**Kick-off: ceiling-mounted four-axis SCARA robot arm**

Builders of assembly and packing cells want the bench clear for feeders and fixtures, so they ask for a SCARA that hangs over the work. We will sell it from our catalogue, about 300 a year, as a mid-priced machine: cost matters, but not ahead of speed and uptime.

What it must do:
- Reach 600 mm, lift stroke 220 mm, payload 6 kg at the tool.
- Serve stations from 225 mm to full reach, over at least 120° to either side of straight ahead. The tool turns a full turn either way.
- Peak speeds, each axis by itself: shoulder 450°/s, elbow 720°/s, lift 1000 mm/s, tool rotation 2000°/s.
- If power fails, the tool and load stay where they are. A fitter can then free the tool by hand. No homing moves after a restart.

What it must fit:
- Customers' beams have four M8 bolts on a 150 mm square. Nothing may rise above the mounting face in any pose.
- At most 27 kg hanging, without payload.
- Our existing control cabinet: 200 V, 0.8 kW, two-channel stop. Its cable ends in a size 10B heavy-duty connector.
- Customers' grippers clamp on a 20 mm h7 round shank, at least 30 mm long.
- Two 6 mm air lines and eight signal wires for the customer, brought out on the moving arm near the tool.

Living with it:
- Dry, clean factory halls. ISO 10218-1 applies.
- The moving cables must be replaceable with the robot still on its beam.
- A bench-standing sister will follow. The more the two share, the better.

We have our own machining, sheet metal and assembly shops, and regular suppliers for castings, forgings, mouldings, extrusions, gears, springs, electronics and surface treatment.

The designer's answer:

**What the brief loads onto each axis**

Shoulder and elbow turn about vertical axes, so gravity never drives them; inertia does. At full reach the payload alone is 6 × 0.6² = 2.2 kg m². With both arms I estimate 4 kg m² at the shoulder. At 450°/s (7.85 rad/s) that stores ½ × 4 × 7.85² = 123 J, which matters for the end stops. The lift carries 6 kg plus about 0.7 kg of shaft, 66 N.

**Outer arm above or below the inner one**

Hanging the outer arm under the inner arm would let the base bolt straight to the beam. But a bench robot carries its outer arm on top of the inner arm, so the sister would need a different one. I put the outer arm on top, level with the base. The base and outer arm can then serve both versions; the inner arm cannot, because on the bench its two joints face opposite ways.

This has two costs. At its upper stop the shaft's top is 373 mm above the inner arm's hub face, while the base ends at 168. The base must therefore hang at least 205 mm lower. A bracket of 228 mm does it: a 20 mm plate, a 155 mm column and a 53 mm block, about 7 kg. The outer arm can also swing into the base, so the controller must keep the sum of shoulder and elbow angles within ±228°.

Arms of 325 and 275 mm give the 600 mm reach. With the elbow at 142° the tool comes in to 201 mm.

**Shoulder and elbow drives**

A precision planetary box with 3 arcminutes of play would let the tool wander 0.5 mm at 600 mm. Strain wave units avoid that play, and their crossed roller bearings also carry the arm. Both are 50 to 1 units, and taking the output from the circular spline makes that 51.

- Shoulder: 450°/s × 51 / 6 is 3825 rpm at a 400 W motor. An 80 to 1 unit would need 6075 rpm, above the 5600 that catalogues usually allow a greased unit of its size. The lower ratio costs torque: the 98 N m peak on 4 kg m² gives 24.5 rad/s², so full speed takes about 0.32 s instead of 0.23.
- Elbow: 720°/s × 51 is 6120 rpm at a 200 W motor, with 56 N m peak.

Each motor stands in line with its reducer. A keyed steel adapter joins them, and O-rings and shaft seals keep the grease in.

**Lift and rotation on one shaft**

A separate lift slide with a rotary head would put another motor on the moving mass. A hollow 20 mm ball screw spline does both jobs and keeps both motors still in the outer arm. Its end is also the 20 mm gripper shank, 36 mm long below the collar.

- Lift: 1000 mm/s on a 20 mm lead is 3000 rpm at the nut and 6000 at the motor, through a 30 to 60 tooth belt. A 100 W motor gives 2π × 0.32 × 2 / 0.020 = 200 N before losses; I rate it at 150 N.
- Rotation: two belts, 20 to 90 and 18 to 72 teeth, make 18 to 1. That is 6000 rpm at 2000°/s, and 0.32 × 18 = 5.8 N m before losses, rated 5.

For pure rotation both nuts must turn together, so the lift motor works too. When both axes run fast the controller has to slow them.

One brake is not enough: with either nut free, the shaft winds itself down. The load puts 66 × 0.020 / 2π = 0.21 N m on a nut. One 0.6 N m brake sits at the lift motor and holds 1.2 N m at the screw nut. The other sits on the countershaft and holds 2.4 N m at the spline nut. A lit button on the outer arm frees both. With the whole supply down the cabinet gives it no 24 V, so a 24 V battery of 1.2 Ah, with fuse and charger, comes with the robot and stands beside the cabinet. It feeds the button's wire, and diodes keep it from feeding the dead cabinet. The two 6 W brakes draw 12 / 24 = 0.5 A, which it can give for over an hour. Battery-backed absolute encoders remove the homing moves.

**Getting cables past two swinging joints**

Cables through the joints would need hollow reducers and offset motors. I lead them outside instead: up through a swivelling post in front of the column, then through a slack conduit into the outer arm above the elbow. The column is pointed toward the post so that the elbow fitting can swing ±125°.

The lines are gripped only at the rear panel and in the outer arm, about 1010 mm apart. The worst twist is 132 + 142 = 274°, or about 270° per metre. They must be torsion cables rated ±360° per metre; ordinary ±180° cable will not last.

**Castings, sheet and turned parts at 300 a year**

The outer arm is about 408 × 140 mm and nearly 80 deep. Milled from solid it would start as a 12 kg block. Base and both arms are A356 sand castings, heat treated and then machined. Walls are 6 mm in the base, 6 to 8 mm in the inner arm and 4.5 mm in the outer arm. Ribs run from several heavy bosses to thicker metal, which feeds them while they freeze.

The column is sawn from a 6063 extrusion. Plate, block, nut carrier and countershaft bridge are milled 6061. Brackets and motor plates are laser-cut steel. The cover is moulded in PC-ABS, because screw posts, three openings and a curved skin come in one piece. At this volume its tool weighs on the price.

Motors, reducers, screw spline, brakes, belts, small pulleys, conduit fittings and connectors are bought.

**What happens at the end stops**

The shoulder works to ±132° and meets a polyurethane buffer at ±138°, 85 mm from the axis. The stop screws lean on a cast lug, which takes the blow. It is meant for half speed, 123 / 4 = 31 J. A full-speed crash is beyond it, so the controller must limit speed near the ends, and a drive that is cut shorts its motor windings to brake. The elbow stop, at ±146°, takes only a slow overrun. After a crash at full speed the buffers and screws of both are renewed. Both stops must be made to hold the loaded arm from full speed without the drives' help, 123 J at the shoulder. Larger buffers and screws are to be worked out. They may cost swing, but must leave 120° at the shoulder and 137° at the elbow, where the tool comes in to 225 mm.

The lift has 251 mm between buffers, of which 220 is used.

**Building it, and changing the harness overhead**

The bracket is built first, then the shoulder drive goes into the base from below. In the outer arm the endless belts decide the order: each is hung on its small pulley, and the next unit is lowered through the slack loop. Slots then tension them. The harness goes in with its gland, the arms are joined, the cover is lowered over the free cable ends, and the arms are screwed to the shoulder.

The rear panel carries the inlet, ports, battery and cable clamp as one unit. It comes 100 mm out on four screws without pulling a plug. To change the harness, the tool comes off, the shaft is run down and its upper collar removed. The lines are drawn back out of post and conduit, and the cover is lifted over their free ends. Arms and base stay up.

**Check against the brief**

- Reach 600 mm, stroke 220 mm: met.
- Inner radius: 201 mm as drawn. Side coverage: at least 132° each way as drawn, though short of full reach only with the elbow bent the right way. Both are to be checked again with the larger end stops.
- Tool rotation: met, ±360°.
- Payload and speeds: the lift's rated 150 N carries the 66 N, and the shoulder needs only 3825 rpm for its peak speed. Lift and rotation, each axis alone, need the full 6000 rpm, where many small motors end, so theirs must be chosen to allow it. The shoulder reducer's peak torque is to be agreed with the maker. The elbow's 6120 rpm is close to the 6500 usual for its smaller reducer, and many motors of its kind end at 6000, so both limits are to be checked and a motor chosen that allows 6120. Cycle time and heating are to be tested.
- Power failure: partly met. Height and rotation are held, but shoulder and elbow have no brakes and can be pushed. Will the buyer accept that, as it lets a trapped person push free? If not, both motors must get brakes. Hand release: met, and with the whole supply down by the 24 V battery beside the cabinet, which must be checked regularly. The load sinks while the button is pressed, so a line printed on the cover in front of the button tells the fitter to hold the load first. Restart without homing: met.
- Beam bolts: met with socket head screws; the rear two heads pass the column by only 1.5 mm. Below the mounting face: the shaft stays 23 mm under it; the conduit's slack is to be tried in every pose.
- Hanging mass: met by estimate, 17 kg of robot and 7 kg of bracket making 24 kg against 27; to be weighed.
- Cabinet: 200 V and the 10B inlet are met. The two-channel stop is meant to cut all four drives and the brake output, which is still to be proved. The motors' ratings add up to 400 + 200 + 100 + 100 = 800 W before losses and brakes, so all four at their ratings would overdraw its 0.8 kW. The controller must cap their joint draw, and the draw in a hard cycle is to be tested.
- Gripper shank: met, 36 mm, though three shallow spline grooves run along it. Customer lines: met, with two 6 mm air fittings and an eight-pin socket on the outer arm, 136 to 156 mm from the tool's axis.
- Harness change on the beam: possible by the drawing with the arms up, but to be tried. Measured from the inner arm's hub face, the cover's lowest edge is at 41 mm and must pass the conduit fitting's top at 184, a rise of 143 mm. Its own top is at about 161 and the beam at 396, which leaves 235 mm.
- Shared parts: partly met; the inner arm will differ.
- Dry halls: suitable. The cover is open round the shaft, so it is no machine for spray or dust.
- ISO 10218-1: missed by the end stops, the rest to be tested with the cabinet.
- Uptime: not shown; the life of reducers, belts and moving cables has to be worked out.
- Price: not costed, which must be done before release.

Repeatability is not worked out and must be measured. The first castings should be sectioned or X-rayed at the inner arm's middle rib, the webs of the outer arm's side bosses and the base's foot flange, where freezing may lag.

**Next**

The model that follows lacks the larger end stops; all five points hold up its release.

1. Size both end stops.
2. Agree the shoulder reducer's peak torque with its maker.
3. Try a harness change overhead.
4. Get the buyer's answer.
5. Cost the robot.

design.py (build123d, millimetres) builds the pieces and their assembly, and ends with product, the parts list, where each made piece names the folder of its shop programs. Its other words: bodies: what moves as one, the first standing still; joins: how the copies of a body hold; joints: a tree, each at 0 in the pose drawn; stops: copies that meet at the end of a range; couples: gears, screws, belts and cables; cables: drawn only; order: each copy with the way it comes from, and how far; show: about six seconds of the product at work; stands: false if it is held, hung or bolted down; mounted: what a wall, door or bench holds; slings: cloth or cord fast to two bodies; yearly: how many are made in a year; spec: the ratings, loads, sizes and flows of such a product; drives: what moves each axis; tools: tool points with their payload; unit: two parts of one bought reducer or screw. Part 1 of 4:

FILE: design.py
"""Ceiling-mounted four-axis SCARA robot: 600 mm reach, 220 mm stroke, 6 kg."""

import math
from functools import cache
from itertools import accumulate
from typing import NamedTuple

from build123d import *


# ---------------------------------------------------------------- modelling aids
PITCH = {3: 0.5, 4: 0.7, 5: 0.8, 6: 1.0, 8: 1.25, 10: 1.5, 32: 1.5}
CLEAR = {3: 3.4, 4: 4.5, 5: 5.5, 6: 6.6, 8: 9.0}
LEAD_IN = 0.5  # chamfer on bores, spigots and shaft ends
DRAFT = 1.5
AXIS = [(0, 0)]
UP = (Align.CENTER, Align.CENTER, Align.MIN)
CUT = Mode.SUBTRACT


class Holes(NamedTuple):
    """Holes of one kind (drill, tap, ream, flat, sink, bore) that run from the level mouth to the level end."""
    kind: str
    at: list
    d: float
    mouth: float
    end: float
    through: bool = False
    plane: Plane = Plane.XY

    @property
    def way(self):
        return 1 if self.end > self.mouth else -1

    @property
    def run_out(self):
        return 3 * PITCH[self.d] if self.kind == "tap" and not self.through else 0


def polar(radius, angle, centre=(0, 0)):
    return centre[0] + radius * math.cos(math.radians(angle)), centre[1] + radius * math.sin(math.radians(angle))


def circle_of(diameter, count, start=0.0, centre=(0, 0)):
    return [polar(diameter / 2, start + 360 * k / count, centre) for k in range(count)]


def square_of(side, x=0.0):
    return [(x + i * side / 2, j * side / 2) for i, j in ((-1, -1), (1, -1), (1, 1), (-1, 1))]


def both_sides(*points):
    return [(x, side * y) for x, y in points for side in (-1, 1)]


def tan(angle):
    return math.tan(math.radians(angle))


def slope(x, z, angle):
    """The plane through (x, 0, z) that rises toward +x at angle."""
    c, s = polar(1, angle)
    return Plane((x, 0, z), x_dir=(c, 0, s), z_dir=(-s, 0, c))


def revolved(profile):
    """The solid of revolution about z of an outline of (radius, z)."""
    return Solid.revolve(Face(Wire.make_polygon([(r, 0, z) for r, z in profile])), 360, Axis.Z)


def rod(d, z0, z1, at=(0, 0), draft=0.0):
    """A cylinder; with draft it has the diameter d at z1 and widens toward z0."""
    return revolved([(0, z0), (d / 2 + abs(z1 - z0) * tan(draft), z0), (d / 2, z1), (0, z1)]).moved(Pos(*at))


def tube(outer, inner, z0, z1):
    return revolved([(inner / 2, z0), (outer / 2, z0), (outer / 2, z1), (inner / 2, z1)])


def block(x0, x1, y0, y1, z0, z1):
    return Solid.make_box(x1 - x0, y1 - y0, z1 - z0, Plane((x0, y0, z0)))


def outline(corners, radius=0.0):
    """A face in XY through corners (x, y) or (x, y, radius), rounded."""
    return Face(Wire([e for e in rounded_path([Vector(c[0], c[1]) for c in corners], [c[2] if len(c) > 2 else radius for c in corners], True)]))


def rounded_path(points, radii, closed=False):
    """Lines between points, with an arc of the given radius at each corner."""
    spans, count = [], len(points)
    for k, (p, r) in enumerate(zip(points, radii)):
        a, b = points[k - 1] - p, points[(k + 1) % count] - p
        if not r or not closed and k in (0, count - 1):
            spans.append((p, None, p))
            continue
        a, b = a.normalized(), b.normalized()
        half = math.radians(a.get_angle(b)) / 2
        spans.append((p + a * (r / math.tan(half)), p + (a + b).normalized() * (r / math.sin(half) - r), p + b * (r / math.tan(half))))
    edges = []
    for k, (start, middle, end) in enumerate(spans):
        if middle is not None:
            edges.append(Edge.make_three_point_arc(start, middle, end))
        if (closed or k < count - 1) and (spans[(k + 1) % count][0] - end).length > 1e-6:
            edges.append(Edge.make_line(end, spans[(k + 1) % count][0]))
    return edges


def oblong(x0, x1, width, radius):
    return outline([(x0, -width / 2), (x1, -width / 2), (x1, width / 2), (x0, width / 2)], radius)


def prism(face, z0, z1):
    return Solid.extrude(face.moved(Pos(0, 0, z0)), (0, 0, z1 - z0))


def feed_rib(width, root, tip, at, toward):
    """A cast rib from the boss at a place to the thick section that feeds it. It has the width at the level tip, and draft toward the level root."""
    way = Vector(*toward) - Vector(*at)
    rims = [oblong(0, way.length, width + 2 * abs(tip - z) * tan(2), 0).outer_wire().moved(Pos(*at, z) * Rot(0, 0, math.degrees(math.atan2(way.Y, way.X)))) for z in (root, tip)]
    return Solid.make_loft(rims, ruled=True)


def hexagon(across, z0, z1):
    return prism(outline(circle_of(across / math.cos(math.pi / 6), 6, 30)), z0, z1)


def hole_shape(h):
    r, z0, z1, way = h.d / 2, h.mouth, h.end + h.way * 0.01 * h.through, h.way
    if h.kind == "sink":
        return revolved([(0, z0), (r, z0), (0, z0 + way * r)])
    top = [(r + LEAD_IN, z0), (r, z0 + way * LEAD_IN)] if h.kind == "bore" else [(r, z0)]
    core, tip = (h.d - PITCH.get(h.d, 0)) / 2, z1 + way * h.run_out
    return revolved([(0, z0), *top, (r, z1), *([(core, z1), (core, tip)] if h.run_out else []), (0, tip)])


def cut_holes(*tables):
    """Cuts the holes out of the part that is being built."""
    for h in tables:
        add([hole_shape(h).moved(h.plane.location * Pos(*p)) for p in h.at], mode=CUT)


def strip(path, thickness, width):
    """Sheet bent about y with an inside radius of one thickness; path is its middle line, as (x, z)."""
    points, sides = [Vector(*p) for p in path], []
    ways = [(b - a).normalized() for a, b in zip(points, points[1:])]
    for side in (1, -1):
        corners = []
        for p, a, b in zip(points, [ways[0], *ways], [*ways, ways[-1]]):
            left = Vector(-a.Y - b.Y, a.X + b.X) / (1 + a.dot(b))
            turn = a.cross(b).Z * side
            corners.append((*tuple(p + left * (side * thickness / 2))[:2], 0 if abs(turn) < 1e-6 else thickness * (1 if turn > 0 else 2)))
        sides += corners[::side]
    return prism(outline(sides), -width / 2, width / 2).moved(Plane.XZ.location)


def leg(path, k):
    """The middle plane of a strip's leg k, with its origin at the corner where the leg starts."""
    (x0, z0), (x1, z1) = path[k:k + 2]
    return slope(x0, z0, math.degrees(math.atan2(z1 - z0, x1 - x0)))


def belt_centres(pitch, teeth, small, large):
    """The distance between two pulleys in an endless toothed belt."""
    r1, r2, c = small * pitch / math.tau, large * pitch / math.tau, pitch * teeth / 2
    for _ in range(20):
        a = math.asin((r2 - r1) / c)
        c = (pitch * teeth - r1 * (math.pi - 2 * a) - r2 * (math.pi + 2 * a)) / (2 * math.cos(a))
    return c


# ---------------------------------------------------------------- axes
# Heights count from the top of the inner arm's shoulder hub, which lies LEVEL above the shaft's end as drawn.
LEVEL = 199
ARM1, ARM2 = 325, 275
J1_RANGE, J2_RANGE, J4_RANGE = 132, 142, 360
J1_STOP, J2_STOP, SWIVEL_RANGE = 138, 146, 125  # where the end stops meet
LEAD = 20
NOSE = (ARM2, 0)

# ---------------------------------------------------------------- ceiling bracket
CEILING_Z, COLUMN_TOP, BLOCK_TOP, BASE_TOP = 396, 376, 221, 168
PLATE_X, PLATE_SIDE, PLATE_CORNER = -41, 190, 12
BOLT_SQUARE, DOWEL_SPAN, DOWEL, DOWEL_LENGTH = 150, 120, 6, 16
COLUMN_BACK, COLUMN_HALF, COLUMN_WALL, COLUMN_CORNER = -132, 67, 7, 6
COLUMN_FLANK = [(-95, COLUMN_HALF), (-46, 45), (-8, 0)]  # an arc to the point, past which the conduit swings
COLUMN_SCREWS = [*both_sides((-119, 53), (-119, 20), (-81, 53), (-51, 34)), (-23, 0)]
COLUMN_DOWEL, PLATE_MARK = [(PLATE_X - 38, 0)], [(PLATE_X + 38, 0)]
BLOCK_DOWEL = [(-34, 0)]
SCREW_PORT = 16  # bosses in the column's hollow section
FOOT_BACK, FOOT_FRONT, FOOT_WIDTH, FOOT_CORNER = -135, 64, 166, 8
RIB_X, BLOCK_RIB = -37, 14  # under the column's point
BLOCK_POCKETS = [(x0, x1, 124, 11) for x0, x1 in ((-127, RIB_X - BLOCK_RIB / 2), (RIB_X + BLOCK_RIB / 2, 55))]  # cable room: back, front, width, corner
POCKET_TOP = 203
FOOT_BOLTS = square_of(BOLT_SQUARE, -30)
FOOT_DOWELS = [(-85, 75), (25, -75)]
DOWEL_SLOT_LENGTH, DOWEL_SLOT_PLAY = 8, 0.04  # in the base the first dowel stands in a slot that points at the second
POST_X, POST_D, POST_TOP, POST_BORE, POST_THREAD, POST_THREAD_LENGTH = 22.5, 40, 288, 26, 32, 14
POST_PLATE, POST_PLATE_T, POST_PLATE_CORNER, POST_SQUARE = 58, 8, 6, 46
POST_FLOOR = BLOCK_TOP - POST_PLATE_T
# The post turns in a flanged plain bush 32 x 36 x 16. Its pin keeps it down, and meets a lug on the post plate before the elbow can reach the column
BUSH_BORE, BUSH_D, BUSH_LENGTH, BUSH_FLANGE_T, BUSH_PLAY = 32, 36, 16, 2, 0.08
POST_SHOULDER = BLOCK_TOP + BUSH_FLANGE_T
BUSH_END = POST_SHOULDER - BUSH_LENGTH
BUSH_SEAT_D, BUSH_SEAT_END, LUG_END, POST_END = 46, BUSH_END + 0.5, BUSH_END - 5, BUSH_END - 7
SWIVEL_PIN, SWIVEL_PIN_LENGTH, SWIVEL_PIN_GRIP = 4, 10, 0.02  # pressed in, and shut in between the liner and the block's bore
LUG_TOP, LUG_BORE = BUSH_END - 0.2, BUSH_BORE + 0.6  # the lug reaches in under the bush and meets the pin at its root
SWIVEL_PIN_Z = LUG_TOP - SWIVEL_PIN / 2

CEILING_HOLES = [
    Holes("flat", COLUMN_SCREWS, 11, CEILING_Z, CEILING_Z - 11),
    Holes("drill", COLUMN_SCREWS, CLEAR[6], CEILING_Z - 11, COLUMN_TOP, True),
    Holes("drill", square_of(BOLT_SQUARE, PLATE_X), CLEAR[8], CEILING_Z, COLUMN_TOP, True),  # M8 to the beam
    Holes("ream", both_sides(*[(PLATE_X + s * DOWEL_SPAN / 2, BOLT_SQUARE / 2) for s in (-1, 1)]) + COLUMN_DOWEL + PLATE_MARK, DOWEL, CEILING_Z, COLUMN_TOP, True)]
COLUMN_TOP_HOLES, COLUMN_FOOT_HOLES = ([Holes("tap", COLUMN_SCREWS, 6, z, z + way * 14), Holes("ream", at, DOWEL, z, z + way * 9)] for at, z, way in ((COLUMN_DOWEL, COLUMN_TOP, -1), (BLOCK_DOWEL, BLOCK_TOP, 1)))
BLOCK_TOP_HOLES = [
    Holes("drill", COLUMN_SCREWS, CLEAR[6], BLOCK_TOP, POCKET_TOP, True),
    Holes("ream", BLOCK_DOWEL, DOWEL, BLOCK_TOP, BLOCK_TOP - 8),
    Holes("tap", square_of(POST_SQUARE, POST_X), 4, POST_FLOOR, POCKET_TOP, True),
    Holes("bore", [(POST_X, 0)], BUSH_SEAT_D + 2, POST_FLOOR, POCKET_TOP, True)]
BLOCK_FOOT_HOLES = [Holes("tap", FOOT_BOLTS, 8, BASE_TOP, BASE_TOP + 18), Holes("ream", FOOT_DOWELS, DOWEL, BASE_TOP, BASE_TOP + 8)]
POST_PLATE_HOLES = [
    Holes("drill", square_of(POST_SQUARE), CLEAR[4], BLOCK_TOP, POST_FLOOR, True),
    Holes("sink", square_of(POST_SQUARE), 9, BLOCK_TOP, POST_FLOOR),
    Holes("bore", AXIS, BUSH_D, BLOCK_TOP, LUG_TOP),
    Holes("flat", AXIS, LUG_BORE, LUG_TOP, LUG_END, True)]
POST_PIN_HOLE = Holes("ream", [(0, SWIVEL_PIN_Z)], SWIVEL_PIN - SWIVEL_PIN_GRIP, BUSH_BORE / 2, POST_BORE / 2 - 0.5, True, Plane.YZ)


def plate_outline():
    return oblong(PLATE_X - PLATE_SIDE / 2, PLATE_X + PLATE_SIDE / 2, PLATE_SIDE, PLATE_CORNER)


def block_outline():
    return oblong(FOOT_BACK, FOOT_FRONT, FOOT_WIDTH, FOOT_CORNER)


def post_plate_outline(x=0.0, play=0.0):
    side = POST_PLATE + 2 * play
    return oblong(x - side / 2, x + side / 2, side, POST_PLATE_CORNER + play)


def make_ceiling_plate():
    with BuildPart() as plate:
        add(prism(plate_outline(), COLUMN_TOP, CEILING_Z))
        cut_holes(*CEILING_HOLES)
    return plate.part


@cache
def column_section():
    start, middle, point = COLUMN_FLANK
    with BuildSketch() as skin:
        with BuildLine():
            Polyline(start, (COLUMN_BACK, COLUMN_HALF), (COLUMN_BACK, -COLUMN_HALF), (start[0], -start[1]))
            for side in (1, -1):
                ThreePointArc(*[(x, side * y) for x, y in COLUMN_FLANK])
        make_face()
        fillet([v for v in skin.vertices() if abs(v.X - start[0]) > 1], COLUMN_CORNER)
        fillet([v for v in skin.vertices() if abs(v.X - start[0]) < 1e-3], 10 * COLUMN_CORNER)
    with BuildSketch() as voids:
        add(skin.sketch)
        offset(amount=-COLUMN_WALL, kind=Kind.INTERSECTION)
        with Locations(*COLUMN_SCREWS, *COLUMN_DOWEL):
            Circle(SCREW_PORT / 2, mode=CUT)
        with Locations(*[(x, y * 1.1) for x, y in COLUMN_SCREWS[:2]]):
            Rectangle(SCREW_PORT + 10, SCREW_PORT + 10, mode=CUT)
        Rectangle(-2 * COLUMN_BACK, COLUMN_WALL, mode=CUT)
        with Locations(point):
            Circle(SCREW_PORT * 2, mode=CUT)
    return (skin.sketch - [Face(f.outer_wire().offset_2d(-1.5).offset_2d(1.5)) for f in voids.faces() if f.area > 100]).face()


def make_column():
    with BuildPart() as column:
        add(prism(column_section(), BLOCK_TOP, COLUMN_TOP))
        cut_holes(*COLUMN_TOP_HOLES, *COLUMN_FOOT_HOLES)
    return column.part


def make_lower_block():
    with BuildPart() as part:
        add(prism(block_outline(), BASE_TOP, BLOCK_TOP))
        add([prism(oblong(*pocket), BASE_TOP, POCKET_TOP) for pocket in BLOCK_POCKETS], mode=CUT)
        add(prism(post_plate_outline(POST_X, 0.1), POST_FLOOR, BLOCK_TOP), mode=CUT)
        cut_holes(*BLOCK_TOP_HOLES, *BLOCK_FOOT_HOLES)
    return part.part


def lug_outline():
    """The sector whose flanks the post's pin meets at the ends of its swing."""
    apex = (-SWIVEL_PIN / 2 / math.sin(math.radians(SWIVEL_RANGE)), 0)
    return (outline([apex, *[polar(2 * BUSH_SEAT_D, side * SWIVEL_RANGE, apex) for side in (1, -1)]]) & Face(Wire.make_circle(BUSH_SEAT_D / 2))).face()


def make_post_plate():
    with BuildPart() as plate:
        add([prism(post_plate_outline(), POST_FLOOR, BLOCK_TOP), rod(BUSH_SEAT_D, BUSH_SEAT_END, POST_FLOOR), prism(lug_outline(), LUG_END, BUSH_SEAT_END)])
        cut_holes(*POST_PLATE_HOLES)
    return plate.part


POST_SOCKET_FLOOR, ELBOW_THREAD = POST_TOP - POST_THREAD_LENGTH - 8, (POST_TOP - 11, POST_TOP + 5)
# The post has no earth, so a plastic liner keeps the cables off its metal from the elbow's spigot to below its foot
FITTING_BORE, LINER_HEAD, LINER_PLAY, LINER_MOUTH = 23, 30, 0.2, 1
LINER_END, LINER_TOP = POST_END - 3, ELBOW_THREAD[0] - LINER_PLAY


def make_conduit_post():
    r, bore, journal, core, c = POST_D / 2, POST_BORE / 2, (BUSH_BORE - BUSH_PLAY) / 2, (POST_THREAD - PITCH[POST_THREAD]) / 2, LEAD_IN
    half = [(bore, POST_END), (journal - c, POST_END), (journal, POST_END + c), (journal, POST_SHOULDER), (r, POST_SHOULDER), (r, POST_TOP - 1), (r - 1, POST_TOP),
            (core, POST_TOP), (core, POST_SOCKET_FLOOR), (bore + c, POST_SOCKET_FLOOR), (bore, POST_SOCKET_FLOOR - c)]
    with BuildPart() as post:
        revolve(outline(half).moved(Plane.XZ.location), Axis.Z)
        add(rod(POST_THREAD, POST_TOP - POST_THREAD_LENGTH, POST_TOP), mode=CUT)  # M32 x 1.5 for the conduit's elbow
        cut_holes(POST_PIN_HOLE)
    return post.part


def make_post_liner():
    """Its head is shut in between the post's shoulder and the elbow."""
    bore, r, head, c = FITTING_BORE / 2, (POST_BORE - LINER_PLAY) / 2, LINER_HEAD / 2, LEAD_IN
    half = [(bore, LINER_END, LINER_MOUTH), (r, LINER_END), (r, POST_SOCKET_FLOOR), (head, POST_SOCKET_FLOOR), (head, LINER_TOP - c), (head - c, LINER_TOP), (bore, LINER_TOP, LINER_MOUTH)]
    with BuildPart() as liner:
        revolve(outline(half).moved(Plane.XZ.location), Axis.Z)
    return liner.part


# ---------------------------------------------------------------- joint drives
class Gear(NamedTuple):
    """A hat-type strain wave unit."""
    size: int
    ratio: int
    seat: float
    outer: float
    ring: float
    length: float
    spline: float
    bore: float
    ring_circle: float
    spline_circle: float
    screw: int
    seals: tuple
    motor_face: float

    @property
    def output(self):
        return self.seat - self.length


class Servo(NamedTuple):
    """An AC servo motor; its flange face is z = 0 and its shaft points down."""
    side: float
    length: float
    flange: float
    pilot: float
    pilot_length: float
    circle: float
    screw: int
    screws: int
    shaft: float
    shaft_length: float
    key: float
    key_start: float
    key_length: float
    end_screw: int

    @property
    def shoulder(self):
        return -self.pilot_length - 1

    def holes(self, centre=(0, 0)):
        return circle_of(self.circle, self.screws, 45 if self.screws == 4 else 135, centre)


GEAR1 = Gear(25, 50, 5, 110, 24, 34, 85, 62, 102, 77, 4, (80, 66), 18)
GEAR2 = Gear(20, 50, 16, 90, 22, 33.5, 70, 50, 84, 62, 3, (53, 53), 28)
MOTOR1 = Servo(60, 86, 7, 50, 3, 70, 5, 4, 14, 30, 5, 2, 20, 5)
MOTOR2 = MOTOR1._replace(length=70)
MOTOR3 = Servo(40, 68, 5, 30, 2.5, 46, 4, 2, 8, 25, 3, 0.5, 16, 3)
MOTOR4 = MOTOR3._replace(key=0)
RING_SCREWS, SPLINE_SCREWS = 12, 16
CORD, SEAL_GROOVE = 1.5, (2.1, 1.15)  # nitrile O-rings, squeezed 23 %
SEAT_D, SEAT_PLAY, SEAT_RIM = 116, 0.2, 3  # the seat centres motor and reducer on each other, and has play in the base
ADAPTER_D, ADAPTER_FLANGE_D, ADAPTER_SPIGOT_D, ADAPTER_CIRCLE = 24, 37, 22, 30
ADAPTER_NECK, ADAPTER_FACE, ADAPTER_END = -26, -33, -37  # under the motor's flange
ADAPTER_KEYWAY = 9.3
CAM_T = 11
END_WASHER_D, END_WASHER_T, END_WASHER_PILOT = 20, 3, 2
FIT = 0.02  # what a spigot is under its bore
ADAPTER_HOLES = [Holes("tap", circle_of(ADAPTER_CIRCLE, 4, 45), 3, ADAPTER_FACE, ADAPTER_NECK, True)]
SEAT_HOLES = [
    Holes("drill", circle_of(GEAR1.ring_circle, RING_SCREWS, 15), CLEAR[4], GEAR1.motor_face, GEAR1.seat, True),
    Holes("tap", MOTOR1.holes(), 5, GEAR1.motor_face, GEAR1.motor_face - 8.5)]  # blind, for they lie inside the reducer's seal


def motor_seal_seat(g):
    """The step in which an O-ring lies round a motor's pilot."""
    return Holes("drill", AXIS, MOTOR1.pilot + 2 * SEAL_GROOVE[0], g.motor_face, g.motor_face - SEAL_GROOVE[1])


def output_seal_seat(g, at):
    """The step that holds an O-ring by its outside, under a reducer's output face."""
    return Holes("drill", at, g.seals[1] + 2 * CORD + 0.2, g.output, g.output - SEAL_GROOVE[1])


def ring_profile(outer, inner, z0, z1, c=LEAD_IN):
    a, b = inner / 2, outer / 2
    return [(a, z0 + c), (a + c, z0), (b - c, z0), (b, z0 + c), (b, z1 - c), (b - c, z1), (a + c, z1), (a, z1 - c)]


def make_motor_seat():
    rim = GEAR1.seat - SEAT_RIM
    with BuildPart() as seat:
        add(revolved(ring_profile(SEAT_D - SEAT_PLAY, MOTOR1.pilot, rim, GEAR1.motor_face)))
        cut_holes(Holes("bore", AXIS, GEAR1.outer, rim, GEAR1.seat), motor_seal_seat(GEAR1), *SEAT_HOLES)
    return seat.part


@cache
def make_wave_adapter():
    bore, top, c = MOTOR1.shaft / 2, MOTOR1.shoulder, LEAD_IN
    neck, flange, spigot = ADAPTER_D / 2, ADAPTER_FLANGE_D / 2, (ADAPTER_SPIGOT_D - FIT) / 2
    with BuildPart() as adapter:
        add(revolved([(bore, ADAPTER_END), (spigot - c, ADAPTER_END), (spigot, ADAPTER_END + c), (spigot, ADAPTER_FACE), (flange, ADAPTER_FACE), (flange, ADAPTER_NECK), (neck, ADAPTER_NECK), (neck, top - c), (neck - c, top), (bore + c, top), (bore, top - c)]))
        add(block(0, ADAPTER_KEYWAY, -MOTOR1.key / 2, MOTOR1.key / 2, ADAPTER_END, top), mode=CUT)  # ISO 773 key 5 x 5
        cut_holes(*ADAPTER_HOLES)
    return adapter.part


@cache
def make_end_washer():
    hole, pilot, c = CLEAR[5] / 2, MOTOR1.shaft / 2 - 0.1, LEAD_IN
    with BuildPart() as washer:
        add(revolved([(hole, -END_WASHER_T), (END_WASHER_D / 2, -END_WASHER_T), (END_WASHER_D / 2, 0), (pilot, 0), (pilot, END_WASHER_PILOT - c), (pilot - c, END_WASHER_PILOT), (hole, END_WASHER_PILOT)]))
    return washer.part


# ---------------------------------------------------------------- base
BARREL, BASE_BOTTOM, BASE_WALL, FOOT_T = 126, 1, 6, 10
STOCK = 2.5  # on cast faces that are machined
BOX_BACK, BOX_BOTTOM, BOX_HALF, BOX_ROOT = -145, 13, 50, (-20, 59.5)
ROOF = [(BOX_BACK, 110), (-112, 146)]  # the slanted back of the box, up to the neck
FACET = [(BOX_BACK, BOX_HALF, 94), (-57, 57, 158), (BOX_BACK, 38, 112)]
BOX_EDGE, FACET_EDGE = 3, 12
BACK_WALL, WINDOW_HALF, WINDOW_Z = 8, 42, (27, 93)
SEAT_BORE, SEAT_TOP = 90, 30
BOLT_SEAT_D, BOLT_SEAT_OUT, BOLT_SEAT_Z = 50, 15, BASE_TOP - FOOT_T + 1.5  # sunk from the flange's edge
# The shoulder's stop: at J1_STOP the inner arm's buffer meets an M8 screw on a spacer, over the screw head's whole height.
BASE_STOPS, STOP_SEAT_Z, STOP_SPACER, STOP_BOSS_TOP = both_sides((-75, 40)), 15.5, 12, 28
STOP_LUG, STOP_LUG_END, STOP_CRADLE = (-85, -72, 38), 1.5, 13.2  # back, front, half width: spacer and head lean on a cast lug between the two screws
BASE_FEED_RIB = 16  # from each stop's boss to the reducer's seat; it feeds boss and lug as they freeze
BACK = Plane((BOX_BACK, 0, 0), x_dir=(0, -1, 0), z_dir=(-1, 0, 0))  # the back face, seen from behind: x is -y, y is z
PANEL_SCREWS = [(side * y, z) for y, z in ((39, 21), (33, 101)) for side in (-1, 1)]
INLET_Z, INLET_CUT_OUT, INLET_FLANGE = 60, (35, 65), (43, 93, 4)
INLET_SCREWS = [(y, INLET_Z + z) for y in (-16, 16) for z in (-41.5, 41.5)]

BASE_EARTH, EARTH_DEPTH = [(-118, 0)], 7.3
BASE_DOWEL_HOLE = Holes("ream", FOOT_DOWELS[1:], DOWEL, BASE_TOP, BASE_TOP - FOOT_T - 1, True)
BASE_TOP_HOLES = [Holes("tap", BASE_EARTH, 4, BASE_TOP, BASE_TOP - EARTH_DEPTH), Holes("drill", FOOT_BOLTS, CLEAR[8], BASE_TOP, BOLT_SEAT_Z, True), BASE_DOWEL_HOLE]
BASE_BOTTOM_HOLES = [
    Holes("bore", AXIS, SEAT_D, BASE_BOTTOM, GEAR1.motor_face),
    Holes("bore", AXIS, SEAT_BORE, GEAR1.motor_face, SEAT_TOP, True),
    Holes("tap", SEAT_HOLES[0].at, 4, GEAR1.motor_face, SEAT_TOP, True),
    Holes("flat", BASE_STOPS, STOP_CRADLE, STOP_LUG_END - 1, STOP_SEAT_Z),
    Holes("tap", BASE_STOPS, 8, STOP_SEAT_Z, STOP_BOSS_TOP, True)]
BASE_BACK_HOLES = [Holes("tap", PANEL_SCREWS, 4, 0, -BACK_WALL - 2, True, BACK), Holes("drill", INLET_SCREWS, 5, 0, -2, False, BACK)]  # the second clear the tips of the inlet's screws


def parted(side_view, half=FOOT_WIDTH / 2 + 5, draft=1.1):
    """A convex outline of (x, z) drawn out both ways from the parting y = 0, with draft."""
    middle = Wire.make_polygon([(x, 0, z) for x, z in side_view])
    small = middle.offset_2d(-half * tan(draft), Kind.INTERSECTION)
    return Solid.make_loft([small.moved(Pos(0, -half, 0)), middle, small.moved(Pos(0, half, 0))], ruled=True)


def base_box(wall=0.0):
    """The tapered box behind the barrel; with wall, the room in it."""
    (x0, z0), (x1, z1), (root, half) = *ROOF, BOX_ROOT
    back, rise = (BOX_BACK + BACK_WALL if wall else BOX_BACK - STOCK), (z1 - z0) / (x1 - x0)
    drop, top = wall * math.hypot(1, rise), BASE_TOP + (STOCK + 2 if wall else -FOOT_T / 2)
    with BuildPart() as box:
        add(prism(outline([(root, half - wall), (BOX_BACK - 5, BOX_HALF - 0.4 - wall), (BOX_BACK - 5, wall + 0.4 - BOX_HALF), (root, wall - half)]), 0, top))
        add(parted([(back, BOX_BOTTOM - 0.5 + wall), (0, BOX_BOTTOM - 0.5 + wall), (0, top + 5), (x1 + wall, top + 5), (x1 + wall, z1 + wall * rise - drop), (back, z0 + (back - x0) * rise - drop)]), mode=Mode.INTERSECT)
        for side in (1, -1):
            a, b, c = (Vector(x, side * y, z) for x, y, z in FACET)
            split(bisect_by=Plane(a, z_dir=(b - a).cross(c - a) * side).offset(wall), keep=Keep.TOP)
        fillet([e for e in box.edges() if abs(e.center().Y) > 25 and z0 < e.center().Z < z1 and e.center().X < FACET[1][0]], FACET_EDGE - wall)
        fillet([e for e in box.edges() if abs(e.center().Y) > 20 and e.center().Z < BOX_BOTTOM + wall + 2 and e.length > 80], BOX_EDGE)
    return box.part


def stop_lug():
    back, front, half = STOP_LUG
    return parted([(back, STOP_LUG_END), (front, STOP_LUG_END), (front, BOX_BOTTOM + 3), (back, BOX_BOTTOM + 3)], half)


@cache
def base_outside():
    lean, under = FOOT_WIDTH / 2 * tan(1.1), BASE_TOP - FOOT_T - 1.5
    plan = [(FOOT_FRONT + 0.5, 0, 0), (FOOT_FRONT + 0.5 - lean, FOOT_WIDTH / 2), (FOOT_BACK + lean - 0.5, FOOT_WIDTH / 2), (FOOT_BACK - 0.5, 0, 0)]
    with BuildPart() as flange:
        add(prism(outline(plan + [(x, -y) for x, y in plan[2:0:-1]], FOOT_CORNER), under, BASE_TOP + 10))
        add(parted([(-200, under), (100, under), (100, BASE_TOP + STOCK + 1), (-200, BASE_TOP + STOCK + 1)]), mode=Mode.INTERSECT)
    with BuildPart() as body:
        add(rod(BARREL, -10, BASE_TOP - 2))
        add(parted([(-80, BASE_BOTTOM - STOCK - 0.5), (80, BASE_BOTTOM - STOCK - 0.5), (80, BASE_TOP + 10), (-80, BASE_TOP + 10)]), mode=Mode.INTERSECT)
        add([flange.part, base_box(), stop_lug()])
    return body.part


@cache
def base_room():
    inner, seat, bore = BARREL / 2 - BASE_WALL, SEAT_D / 2 - STOCK, SEAT_BORE / 2 - STOCK
    with BuildPart() as box:
        add(base_box(BASE_WALL))
        add([rod(BARREL, 0, SEAT_TOP), *[rod(24, BOX_BOTTOM, STOP_BOSS_TOP, p, 3) for p in BASE_STOPS]], mode=CUT)
        add([feed_rib(BASE_FEED_RIB, BOX_BOTTOM, STOP_BOSS_TOP, p, AXIS[0]) for p in BASE_STOPS], mode=CUT)
    with BuildPart() as room:
        add(revolved([(0, -30), (seat, -30), (seat, GEAR1.motor_face - STOCK), (bore, GEAR1.motor_face - STOCK), (bore, SEAT_TOP), (inner - 2, SEAT_TOP), (inner, SEAT_TOP + 2), (inner, BASE_TOP + 30), (0, BASE_TOP + 30)]))
        add(box.part)
        add(prism(outline([(y, z) for y, z in zip((-WINDOW_HALF, WINDOW_HALF, WINDOW_HALF, -WINDOW_HALF), sorted(WINDOW_Z * 2))], 6), -BACK_WALL - 3, 30).moved(BACK.location))
    return room.part


def bolt_seats():
    return [(x, math.copysign(abs(y) + BOLT_SEAT_OUT, y)) for x, y in FOOT_BOLTS]


def dowel_slot():
    """It fits its dowel across the line between the two dowels, and leaves it free along that line."""
    (x0, y0), (x1, y1) = FOOT_DOWELS
    with BuildSketch() as slot:
        with Locations((x0, y0)):
            SlotOverall(DOWEL_SLOT_LENGTH, DOWEL + DOWEL_SLOT_PLAY, rotation=math.degrees(math.atan2(y1 - y0, x1 - x0)))
    return slot.face()


def make_base():
    with BuildPart() as base:
        add(base_outside())
        add(base_room(), mode=CUT)
        add(block(BOX_BACK, 100, -100, 100, BASE_BOTTOM, BASE_TOP), mode=Mode.INTERSECT)  # the three machined faces
        add([rod(BOLT_SEAT_D, BOLT_SEAT_Z - 5, BOLT_SEAT_Z, p) for p in bolt_seats()], mode=CUT)
        add(prism(dowel_slot(), BASE_DOWEL_HOLE.end, BASE_TOP), mode=CUT)
        cut_holes(*BASE_TOP_HOLES, *BASE_BOTTOM_HOLES, *BASE_BACK_HOLES)
    return base.part


# It carries inlet, ports, battery and the harness's clamp, and comes out with them as one.
SHEET, BRACKET, BACK_T = 2, 3, 4  # user panel; bent brackets; back panel, which holds the inlet's M4 threads
BACK_PANEL = [(-46, 13.5), (46, 13.5), (46, 95), (37, 107), (-37, 107), (-46, 95)]
BACK_PORTS = [(-33, INLET_Z + z) for z in (-19, 0, 19)]  # user socket, air, air
PORT = 12.2
TRAY_X, TRAY_WIDTH = 28.5, 50
TRAY = [(TRAY_X - 7, -BRACKET / 2), (TRAY_X + 10, -BRACKET / 2), (TRAY_X + 10, -88)]  # middle line: across, out of the back face
TRAY_SCREWS = [(TRAY_X, INLET_Z + z) for z in (-14, 14)]
BOARD_T, BOARD_SPACER = 1.6, 5
BOARD_SIZE, BOARD_SCREWS = (46, 44), [(-19, -18), (19, 18)]
TRAY_BOARD, TRAY_CLAMP, TRAY_CELL = 29, 60, 77  # along the tray's long leg
CLAMP_T, CLAMP_HALF, CLAMP_BORE, CLAMP_SPAN, CLAMP_STANDOFF = 12, 16, 25, 36, 40
CLAMP_SCREWS = both_sides((TRAY_CLAMP, CLAMP_SPAN / 2))
CELL_SCREWS = [(TRAY_CELL, y) for y in (-17, 17)]
BACK_PANEL_HOLES = [Holes("drill", at, d, BACK_T, 0, True) for at, d in ((PANEL_SCREWS, CLEAR[4]), (TRAY_SCREWS, CLEAR[3]), (BACK_PORTS, PORT))]
INLET_TAPS = Holes("tap", INLET_SCREWS, 4, BACK_T, 0, True)
CLAMP_HOLES = Holes("drill", [(side * CLAMP_SPAN / 2, -CLAMP_T / 2) for side in (-1, 1)], CLEAR[4], CLAMP_HALF, 0, True, Plane(Vector(), (1, 0, 0), (0, 1, 0)))


def through_leg(kind, path, k, at, d):
    return Holes(kind, at, d, BRACKET / 2, -BRACKET / 2, True, leg(path, k))


TRAY_HOLES = [
    through_leg("tap", TRAY, 0, [(x - TRAY[0][0], z - INLET_Z) for x, z in TRAY_SCREWS], 3),
    through_leg("tap", TRAY, 1, [(TRAY_BOARD - x, y) for x, y in BOARD_SCREWS] + CELL_SCREWS, 3),
    through_leg("drill", TRAY, 1, CLAMP_SCREWS, CLEAR[4]), through_leg("sink", TRAY, 1, CLAMP_SCREWS, 9)]


def back_panel_outline():
    w, h = INLET_CUT_OUT
    return outline(BACK_PANEL, 3).cut(oblong(-w / 2, w / 2, h, 2).moved(Pos(0, INLET_Z))).face()


def make_back_panel():
    with BuildPart() as panel:
        add(prism(back_panel_outline(), 0, BACK_T))
        cut_holes(*BACK_PANEL_HOLES, INLET_TAPS)
    return panel.part


def make_battery_tray():
    with BuildPart() as tray:
        add(strip(TRAY, BRACKET, TRAY_WIDTH))
        cut_holes(*TRAY_HOLES)
    return tray.part


def clamp_outline():
    """Half the harness's clamp, on the +y side of its parting."""
    half = TRAY_WIDTH / 2
    return outline([(-half, 0), (half, 0), (half, CLAMP_HALF, 2), (-half, CLAMP_HALF, 2)]).cut(Face(Wire.make_circle(CLAMP_BORE / 2))).face()


@cache
def make_clamp_half():
    with BuildPart() as half:
        add(prism(clamp_outline(), 0, CLAMP_T))
        cut_holes(CLAMP_HOLES)
    return half.part


def bare_board():
    with BuildPart() as board:
        Box(*BOARD_SIZE, BOARD_T, align=UP)
        cut_holes(Holes("drill", BOARD_SCREWS, 3.2, BOARD_T, 0, True))
    return board.part


def make_battery_board():
    return bare_board()


def make_junction_board():
    return bare_board()


# ---------------------------------------------------------------- inner arm
ARM_BOTTOM, ARM_TOP, ELBOW_TOP, ELBOW_D = -61, -10, -7, 101
ARM_FLANK = [(77, 49), (130, 42.5), (200, 38.5), (250, 39.5), (282, 43)]  # half widths between the hubs
FLANK_START, FLANK_END = 72, 108  # where the flank leaves each hub, in degrees from +x
RAMP_END, ELBOW_RAMP_END, ARM_EDGE, ARM_LOWER_EDGE = 86, 62, 2, 3
ARM_WALL, ARM_RIB, ARM_BAYS = 6, 5, [66, 116, 168, 220, 270]
BELLY_T, BELLY_SCREWS = 1.5, both_sides((88, 38), (238, 30))
ELBOW = (ARM1, 0)
STOP_RADIUS = 85
INNER_STOPS = [(STOP_RADIUS, 0), (ARM1 - STOP_RADIUS, 0)]  # the shoulder's and the elbow's: a screw on a spacer, in a polyurethane sleeve
SHOULDER_STOP, ELBOW_STOP = INNER_STOPS[:1], INNER_STOPS[1:]
SHOULDER_BUFFER, BUFFER_SPACER = (28, 15.6, 17), (16, 10.5, 7)  # on an M10 screw; it takes the stretched arm with 6 kg at half speed, 31 J
STOP_SLEEVE, SLEEVE_SPACER, STOP_SLEEVE_FOOT, STOP_BOSS_END = (19, 12.6, 13), 5, ARM_TOP - 1.5, ARM_TOP - 22
STOP_RIB, STOP_RIB_FILLET = 10, 3  # it ties a stop's boss to both flanks, and feeds the belly screws' bosses there
ARM_FEED_RIB = 16  # from each stop's boss to its hub; it feeds the boss as it freezes
SHOULDER_RECESS, SHOULDER_FLOOR, SHOULDER_WELL, SHOULDER_WEB, SHOULDER_ACCESS = 114, -25, -33, -41, 88
ELBOW_RECESS, ELBOW_FLOOR, ELBOW_WELL, ELBOW_WEB, ELBOW_ACCESS = 92, -10.5, -23, -31, 72
SHOULDER_CAP_D, SHOULDER_CAP_T, CAP_SPIGOT, ELBOW_CAP_D = 110, 6, 3, 94
SHOULDER_CAP_SCREWS, ELBOW_CAP_SCREWS = circle_of(98, 4), circle_of(84, 4)


def moved(points, centre):
    return [(x + centre[0], y + centre[1]) for x, y in points]


INNER_TOP_HOLES = [
    Holes("bore", AXIS, SHOULDER_RECESS, 0, SHOULDER_FLOOR),
    Holes("bore", AXIS, GEAR1.spline, SHOULDER_FLOOR, GEAR1.output),
    Holes("bore", AXIS, GEAR1.bore, GEAR1.output, SHOULDER_WELL),
    Holes("bore", [ELBOW], ELBOW_RECESS, ELBOW_TOP, ELBOW_FLOOR),
    Holes("bore", [ELBOW], GEAR2.spline, ELBOW_FLOOR, GEAR2.output),
    Holes("bore", [ELBOW], GEAR2.bore, GEAR2.output, ELBOW_WELL),
    output_seal_seat(GEAR1, AXIS),
    output_seal_seat(GEAR2, [ELBOW]),
    *[Holes("flat", at, sleeve[0] + 1, 0, STOP_SLEEVE_FOOT) for at, sleeve in ((SHOULDER_STOP, SHOULDER_BUFFER), (ELBOW_STOP, STOP_SLEEVE))],
    *[Holes("tap", at, d, STOP_SLEEVE_FOOT, STOP_BOSS_END, True) for at, d in ((SHOULDER_STOP, 10), (ELBOW_STOP, 8))]]
INNER_BOTTOM_HOLES = [
    Holes("bore", AXIS, SHOULDER_ACCESS, ARM_BOTTOM, SHOULDER_WEB),
    Holes("bore", [ELBOW], ELBOW_ACCESS, ARM_BOTTOM, ELBOW_WEB),
    Holes("drill", circle_of(GEAR1.spline_circle, SPLINE_SCREWS), CLEAR[4], SHOULDER_WEB, GEAR1.output, True),
    Holes("drill", circle_of(GEAR2.spline_circle, SPLINE_SCREWS, 0, ELBOW), CLEAR[3], ELBOW_WEB, GEAR2.output, True),
    Holes("tap", SHOULDER_CAP_SCREWS + BELLY_SCREWS + moved(ELBOW_CAP_SCREWS, ELBOW), 4, ARM_BOTTOM, ARM_BOTTOM + 10)]
SHOULDER_CAP_HOLES = [Holes("drill", SHOULDER_CAP_SCREWS, CLEAR[4], -SHOULDER_CAP_T, 0, True), Holes("sink", SHOULDER_CAP_SCREWS, 9, -SHOULDER_CAP_T, 0)]


def arm_plan(z, inset):
    """The inner arm's outline at the height z: two hubs and a waisted flank."""
    r1, r2 = BARREL / 2 + 0.5 - inset, ELBOW_D / 2 + 0.5 - inset
    at = lambda p, side=1: Vector(p[0], side * p[1], z)
    a, b = polar(r1, FLANK_START), polar(r2, FLANK_END, ELBOW)
    flanks = [Edge.make_spline([at(p, side) for p in (a, *[(x, y - inset) for x, y in ARM_FLANK], b)], [Vector(*polar(1, side * (t - 90))) for t in (FLANK_START, FLANK_END)]) for side in (1, -1)]
    return Wire([flanks[0], Edge.make_three_point_arc(at(b), at((ARM1 + r2, 0)), at(b, -1)), flanks[1], Edge.make_three_point_arc(at(a, -1), at((-r1, 0)), at(a))])


def arm_half_width(x):
    stations = [polar(BARREL / 2, FLANK_START), *ARM_FLANK]
    (x0, y0), (x1, y1) = next((a, b) for a, b in zip(stations, stations[1:]) if x <= b[0])
    return y0 + (y1 - y0) * (x - x0) / (x1 - x0)


def stop_rib(roof, at):
    """Across a stop's bay, as deep as the boss, drafted and rounded into the roof."""
    root = STOP_RIB / 2 + (roof - STOP_BOSS_END) * tan(2)
    foot = root + STOP_RIB_FILLET + 1
    side = [(STOP_RIB / 2, STOP_BOSS_END), (root, roof, STOP_RIB_FILLET), (foot, roof), (foot, roof + 1)]
    return prism(outline(side + [(-x, *rest) for x, *rest in side[::-1]]), -BARREL / 2, BARREL / 2).moved(Pos(*at) * Plane.XZ.location)


@cache
def inner_arm_rooms():
    """The cored bays between the ribs and the two access bores, open toward the underside."""
    low, roof = ARM_BOTTOM - STOCK, ARM_TOP - ARM_WALL
    lean = (roof - low) * tan(2)
    with BuildPart() as rooms:
        for x0, x1 in zip(ARM_BAYS, ARM_BAYS[1:]):
            ends = [(x, arm_half_width(x) - ARM_WALL - 1) for x in (x0 + ARM_RIB / 2, x1 - ARM_RIB / 2)]
            rims = [outline([(ends[k][0] + (i if k == 0 else -i), s * (ends[k][1] - i)) for k, s in ((0, -1), (1, -1), (1, 1), (0, 1))], 7 - i).outer_wire().moved(Pos(0, 0, z)) for i, z in ((0, low), (lean - 0.1, roof - 3), (lean + 2, roof))]
            add(Solid.make_loft(rims, ruled=True))
        add([rod(13, roof + 1, low - 1, (x, y * 1.03), 2) for x, y in BELLY_SCREWS], mode=CUT)
        add([rod(20, roof + 1, STOP_BOSS_END, p, 3) for p in INNER_STOPS], mode=CUT)
        add([stop_rib(roof, p) for p in INNER_STOPS], mode=CUT)
        add([feed_rib(ARM_FEED_RIB, roof + 1, STOP_BOSS_END, p, hub) for p, hub in zip(INNER_STOPS, (*AXIS, ELBOW))], mode=CUT)
        add([rod(SHOULDER_ACCESS - 3 * STOCK, low, SHOULDER_WEB - STOCK, draft=3), rod(ELBOW_ACCESS - 3.5 * STOCK, low, ELBOW_WEB - STOCK, ELBOW, 3)])
    return rooms.part


@cache
def inner_arm_outside():
    """As cast, parted at its underside."""
    low, high, hub = ARM_BOTTOM - STOCK, STOCK, ELBOW_D / 2
    ramp = revolved([(0, ARM_TOP), (ELBOW_RAMP_END, ARM_TOP), (hub - 1.2, ELBOW_TOP - 0.3), (hub - 1.5, ELBOW_TOP + STOCK), (0, ELBOW_TOP + STOCK)])
    with BuildPart() as arm:
        add(Solid.make_loft([arm_plan(low, 0), arm_plan(high, (high - low) * tan(1.05))], ruled=True))
        add(revolved([(BARREL / 2 - 1.5, high + 1), (BARREL / 2 - 1.2, -0.3), (RAMP_END, ARM_TOP), (2 * ARM1, ARM_TOP), (2 * ARM1, high + 1)]) - ramp.moved(Pos(*ELBOW)), mode=CUT)
        fillet([e for e in arm.edges() if abs((e @ 0.5).Z - ARM_TOP) < 0.01 and abs((e @ 0.5).Y) > 30], ARM_EDGE)
        add([rod(SHOULDER_RECESS - 4 * STOCK, high, SHOULDER_FLOOR + STOCK, draft=3), rod(GEAR1.spline - 3 * STOCK, SHOULDER_FLOOR + STOCK, GEAR1.output + STOCK, draft=3)], mode=CUT)
        add(rod(GEAR2.spline - 3 * STOCK, ELBOW_TOP + STOCK, GEAR2.output + STOCK, ELBOW, 3), mode=CUT)
    return arm.part


def make_inner_arm():
    with BuildPart() as arm:
        add(inner_arm_outside())
        add(block(-100, 400, -100, 100, ARM_BOTTOM, 0), mode=Mode.INTERSECT)
        fillet(arm.faces().sort_by(Axis.Z)[0].outer_wire().edges(), ARM_LOWER_EDGE)
        add(inner_arm_rooms(), mode=CUT)
        add(rod(ELBOW_D + 10, ELBOW_TOP, 0, ELBOW), mode=CUT)
        cut_holes(*INNER_TOP_HOLES, *INNER_BOTTOM_HOLES)
    return arm.part

def make_shoulder_cap():
    r, spigot, c = SHOULDER_CAP_D / 2, SHOULDER_ACCESS / 2 - 0.1, LEAD_IN
    with BuildPart() as cap:
        add(revolved([(0, -SHOULDER_CAP_T), (r - 1, -SHOULDER_CAP_T), (r, 1 - SHOULDER_CAP_T), (r, 0), (spigot, 0), (spigot, CAP_SPIGOT - c), (spigot - c, CAP_SPIGOT), (0, CAP_SPIGOT)]))
        cut_holes(*SHOULDER_CAP_HOLES)
    return cap.part


def make_elbow_cap():
    with BuildPart() as cap:
        Cylinder(ELBOW_CAP_D / 2, BELLY_T, align=UP)
        cut_holes(Holes("drill", ELBOW_CAP_SCREWS, CLEAR[4], BELLY_T, 0, True))
    return cap.part


def belly_outline():
    side = [(x, arm_half_width(x) - 3.5) for x in (ARM_BAYS[0] - 2, *ARM_BAYS[1:3], ARM_BAYS[3] + 15, ARM_BAYS[-1] + 2)]
    return outline([(x, -y) for x, y in side] + side[::-1], 5)


def make_belly_plate():
    with BuildPart() as plate:
        add(prism(belly_outline(), 0, BELLY_T))
        cut_holes(Holes("drill", BELLY_SCREWS, CLEAR[4], BELLY_T, 0, True))
    return plate.part


# ---------------------------------------------------------------- outer arm; x counts from the elbow
class Ring(NamedTuple):
    """One outline of the outer arm: z high over the elbow, falling by tilt; from back to front; half widths behind, midway and in front."""
    z: float
    tilt: float
    back: float
    front: float
    rear: float
    middle: float
    nose: float
    tail: float  # length of the rounded back
    droop: float = 0  # how far the back hangs under the ring's plane


SEAM = Ring(68, -4.6, -69, 339, 69, 66, 47, 69)
CREASE = Ring(122, -9.5, -67, 329, 67, 64, 43, 67, 21)
DOME = [CREASE] + [CREASE._replace(z=CREASE.z + h, back=b, front=f, rear=r, middle=m, nose=n, tail=t) for h, b, f, r, m, n, t in (
    (5, -48, 324, 61, 55.5, 39.5, 54), (13, -22, 316, 54, 49.5, 35.5, 42), (23, 4, 302, 49.5, 47, 32, 36), (33, 24, 277, 46, 45, 30, 34),
    (42, 42, 238, 41, 41, 29, 32), (49, 62, 197, 33, 35, 26, 28), (53, 82, 166, 22, 24, 20, 20), (54, 98, 146, 11, 12, 11, 11))]
SEAM_GAP = 1  # the cover stands on its four posts, clear of the cast rim
TUB = [SEAM._replace(z=SEAM.z - SEAM_GAP), Ring(48, -3.7, -67.5, 335, 67.8, 64.8, 45.8, 67.8), Ring(33, -2.6, -61, 328, 66, 63, 44.4, 66),
       Ring(19, -1.4, -43, 318, 62.5, 60, 42, 65), Ring(9, -0.4, -11, 309, 57.5, 56, 39, 60), Ring(3, 0, 26, 300, 51, 50, 33, 51)]
COVER_WALL, TUB_WALL = 2.6, 4.5
HUB_BOTTOM, NOSE_D, NOSE_BOTTOM = -6, 88, -5
HUB_DECK_D, NOSE_TOP, NUT_SEAT = 118, 19, 6
DECK_FACE_D, DECK_FACE_AT = 104, (4, 0)  # the deck is faced ahead of the elbow's axis, which leaves the full wall behind it
BELT_ROOM_D = 74  # milled round the roll's pulley, so that no cast face comes near its belt
DECK, LOW_DECK, BOSS_D, SPOT_D = 54, 32, 12, 14  # the bosses that carry the wrist drives
PLATE_T = 4
COVER_SCREWS = [(both_sides((219, 44)), DECK, 2), (both_sides((47, 55)), 72, 9)]  # places, top of the boss, bottom of its pad
COVER_GRIP = 14
ARM_STOPS, ARM_STOP_SEAT, ARM_STOP_TOP = both_sides(polar(STOP_RADIUS, 23)), 5, 16  # their heads meet the inner arm's sleeve at J2_STOP

# belt drives of the wrist
LIFT_BELT, ROLL_BELT, FIRST_BELT = (3, 173, 30, 60), (3, 100, 18, 72), (2, 147, 20, 90)  # pitch, teeth of the belt, of the small and of the large pulley
LIFT_BELT_Z, ROLL_BELT_Z, FIRST_BELT_Z = 46.5, 30, 15.5
LIFT_BELT_W, ROLL_BELT_W, FIRST_BELT_W = 9, 15, 9
BELT_ANGLE, ROLL_ANGLE, FIRST_ANGLE = -7, -4.5, 21.5
LIFT_MOTOR = polar(-belt_centres(*LIFT_BELT), BELT_ANGLE, NOSE)
COUNTER = polar(-belt_centres(*ROLL_BELT), ROLL_ANGLE, NOSE)
ROLL_MOTOR = polar(-belt_centres(*FIRST_BELT), FIRST_ANGLE, COUNTER)
LIFT_BOSSES, ROLL_BOSSES = [(67, -8), (67, 54), (118, 50)], [(86, -44), (86, -15), (143, -45)]
BRIDGE_BOSSES, CARRIER_BOSSES = both_sides((174, 47), (196, 47)), [*both_sides((241, 40)), (317, 0)]
CARRIER_DOWELS, CARRIER_DOWEL, CARRIER_DOWEL_DEPTH = CARRIER_BOSSES[:2], (6, 4.2, 10), 4  # two dowel sleeves set the screw nut on the spline nut's axis
SLOT_TRAVEL = 3
BRACKET_SCREWS, ARM_EARTH = both_sides((-42, 8), (42, 12)), [(13, 46)]
NUT_D, NUT_FLANGE, NUT_FLANGE_T, NUT_CIRCLE, NUT_RING, NUT_BODY, NUT_STUB = 48, 64, 6, 56, 21, 39.5, 12
NUT_SCREWS, SHROUD_SCREWS = circle_of(NUT_CIRCLE, 6, 30, NOSE), circle_of(77, 3, 120)
NUT_RECESS = 66
TUB_FEED_RIB, TUB_FEED_TOP = 12, 25  # ribs feed the bosses next to hub and nose from the decks as they freeze
TUB_FEEDS = [*[(p, AXIS[0], TUB_FEED_TOP) for p in COVER_SCREWS[1][0]], *[(p, AXIS[0], ARM_STOP_TOP) for p in (*ARM_STOPS, LIFT_BOSSES[0])],
             (ROLL_BOSSES[1], LIFT_BOSSES[0], ARM_STOP_TOP), *[(p, NOSE, NOSE_TOP) for p in CARRIER_BOSSES[:2]]]  # boss, what feeds it, top of the rib

OUTER_BOTTOM_HOLES = [
    Holes("bore", AXIS, GEAR2.outer, HUB_BOTTOM, GEAR2.seat),
    Holes("bore", AXIS, MOTOR2.pilot, GEAR2.seat, GEAR2.motor_face + STOCK, True),
    Holes("bore", [NOSE], NUT_RECESS, NOSE_BOTTOM, NUT_SEAT),
    Holes("bore", [NOSE], NUT_D, NUT_SEAT, NOSE_TOP, True),
    Holes("tap", circle_of(GEAR2.ring_circle, RING_SCREWS), 3, GEAR2.seat, GEAR2.motor_face + STOCK, True),
    Holes("tap", moved(SHROUD_SCREWS, NOSE), 3, NOSE_BOTTOM, NOSE_BOTTOM + 8),
    Holes("tap", NUT_SCREWS, 4, NUT_SEAT, NOSE_TOP, True)]
OUTER_STOP_HOLES = [
    Holes("flat", ARM_STOPS, 17, 0, ARM_STOP_SEAT),
    Holes("tap", ARM_STOPS, 8, ARM_STOP_SEAT, ARM_STOP_TOP, True),
    *[Holes("flat", at, 8, 0, top - COVER_GRIP) for at, top, _ in COVER_SCREWS]]
OUTER_TOP_HOLES = [
    Holes("flat", LIFT_BOSSES + BRIDGE_BOSSES + CARRIER_BOSSES, SPOT_D, DECK + STOCK, DECK),
    Holes("flat", ROLL_BOSSES, SPOT_D, LOW_DECK + STOCK, LOW_DECK),
    *[Holes("flat", at, SPOT_D, top + STOCK, top) for at, top, _ in COVER_SCREWS],
    *[Holes("drill", at, CLEAR[4], top, top - COVER_GRIP, True) for at, top, _ in COVER_SCREWS],
    Holes("tap", LIFT_BOSSES + BRIDGE_BOSSES, 4, DECK, DECK - 11),
    Holes("tap", CARRIER_BOSSES, 4, DECK, DECK - 13),
    Holes("tap", ROLL_BOSSES, 4, LOW_DECK, LOW_DECK - 11),
    Holes("tap", BRACKET_SCREWS, 4, GEAR2.motor_face, GEAR2.motor_face - 8.5),
    Holes("tap", ARM_EARTH, 4, GEAR2.motor_face, GEAR2.motor_face - EARTH_DEPTH),
    Holes("tap", MOTOR2.holes(), 5, GEAR2.motor_face, GEAR2.seat, True)]
DECK_FACE = Holes("drill", [DECK_FACE_AT], DECK_FACE_D, GEAR2.motor_face + STOCK, GEAR2.motor_face)
BELT_ROOM = Holes("drill", [NOSE], BELT_ROOM_D, DECK + STOCK, NOSE_TOP + 1.5)
DOWEL_SEATS = Holes("ream", CARRIER_DOWELS, CARRIER_DOWEL[0], DECK, DECK - CARRIER_DOWEL_DEPTH)


def ring_points(ring):
    """Twenty points round a ring, from its back along -y to the nose and back again."""
    tail_x, nose_x = ring.back + ring.tail, ring.front - min(1.5 * ring.nose, 0.3 * (ring.front - ring.back))
    belly = 4 * ring.middle - 2 * (ring.rear + ring.nose)
    half = [(tail_x - ring.tail * c, ring.rear * s) for c, s in (polar(1, a) for a in (0, 30, 60, 90))]
    half += [(tail_x + (nose_x - tail_x) * f, ring.rear + (ring.nose - ring.rear) * f + belly * f * (1 - f)) for f in (0.25, 0.5, 0.75, 1)]
    half += [(nose_x + (ring.front - nose_x) * c, ring.nose * s * (0.93 + 0.07 * s ** 4)) for c, s in (polar(1, a) for a in (55, 25, 0))]
    return [Vector(x, y, ring.z + x * tan(ring.tilt) - ring.droop * (max(10 - x, 0) / 77) ** 2) for x, y in [(x, -y) for x, y in half] + half[-2:0:-1]]


def ring_wire(points):
    steps = [36, 36, 36, 54, 54, 54, 54, 34, 24, 17]
    return Wire([Edge.make_spline(points, periodic=True, parameters=[0, *accumulate(steps + steps[::-1])])])


def inside_of(rings, wall):
    """The rings of the room in a shell: each point moved in by wall. The room runs 1 past the open first ring."""
    grid, rooms = [ring_points(r) for r in rings], []
    sense = 1 if rings[-1].z > rings[0].z else -1
    for i, points in enumerate(grid):
        room = []
        for k, p in enumerate(points):
            along = (points[(k + 1) % 20] - p).normalized() + (p - points[k - 1]).normalized()
            ways = [(b[k] - a[k]).normalized() for a, b in zip(grid, grid[1:])][max(i - 1, 0):i + 1]
            inward = (ways[0] + ways[-1]).cross(along).normalized() * sense
            q = p + inward * wall
            if i == 0:
                q = Vector(q.X, q.Y, rings[0].z + q.X * tan(rings[0].tilt) - sense)
            if i == len(grid) - 1:
                q = p + Vector(-along.Y, along.X).normalized() * (wall / 3) - Vector(0, 0, sense * wall)
                q = Vector(q.X, q.Y, rings[-1].z + q.X * tan(rings[-1].tilt) - sense * wall)
            room.append(q)
        rooms.append(room)
    return rooms


def hull(grid, creases=()):
    """A smooth solid through rings of points, with a sharp edge along each ring named in creases."""
    wires, ends = [ring_wire(points) for points in grid], [0, *creases, len(grid) - 1]
    skins = [f for a, b in zip(ends, ends[1:]) for f in Shell.make_loft(wires[a:b + 1], ruled=b - a == 1).faces()]
    return Solid(Shell([*skins, Face(wires[0]), Face(wires[-1])])).fix()


def rim(x):
    return TUB[0].z + x * tan(TUB[0].tilt)


def bosses():
    return [(p, DECK) for p in LIFT_BOSSES + BRIDGE_BOSSES + CARRIER_BOSSES] + [(p, LOW_DECK) for p in ROLL_BOSSES] + [(p, top) for at, top, _ in COVER_SCREWS for p in at]


def boss(at, top, foot):
    return rod(BOSS_D, foot, top + STOCK, at, 1)


def web(at, top):
    """Ties a boss to the wall beside it."""
    side = 0 if at[0] > ARM2 else math.copysign(90, at[1])
    return Solid.make_loft([oblong(0, 30, BOSS_D - 2 + 2 * i, 0).outer_wire().moved(Pos(*at, z) * Rot(0, 0, side)) for i, z in ((0.6, 4), (0, min(top, rim(at[0])) - 6))], ruled=True)


@cache
def outer_arm_outside():
    with BuildPart() as body:
        add(hull([ring_points(r) for r in TUB]))
        add([rod(ELBOW_D - 1, 36, HUB_BOTTOM - STOCK, draft=1.1), rod(NOSE_D - 1, 38, NOSE_BOTTOM - STOCK, NOSE, 1.1), *[rod(14, 26, pad, p, 2) for at, _, pad in COVER_SCREWS for p in at]])
        add([rod(GEAR2.outer - 3.5 * STOCK, HUB_BOTTOM - STOCK, GEAR2.seat - STOCK, draft=3), rod(NUT_RECESS - 3 * STOCK, NOSE_BOTTOM - STOCK, NUT_SEAT - STOCK, NOSE, 3)], mode=CUT)
    return body.part
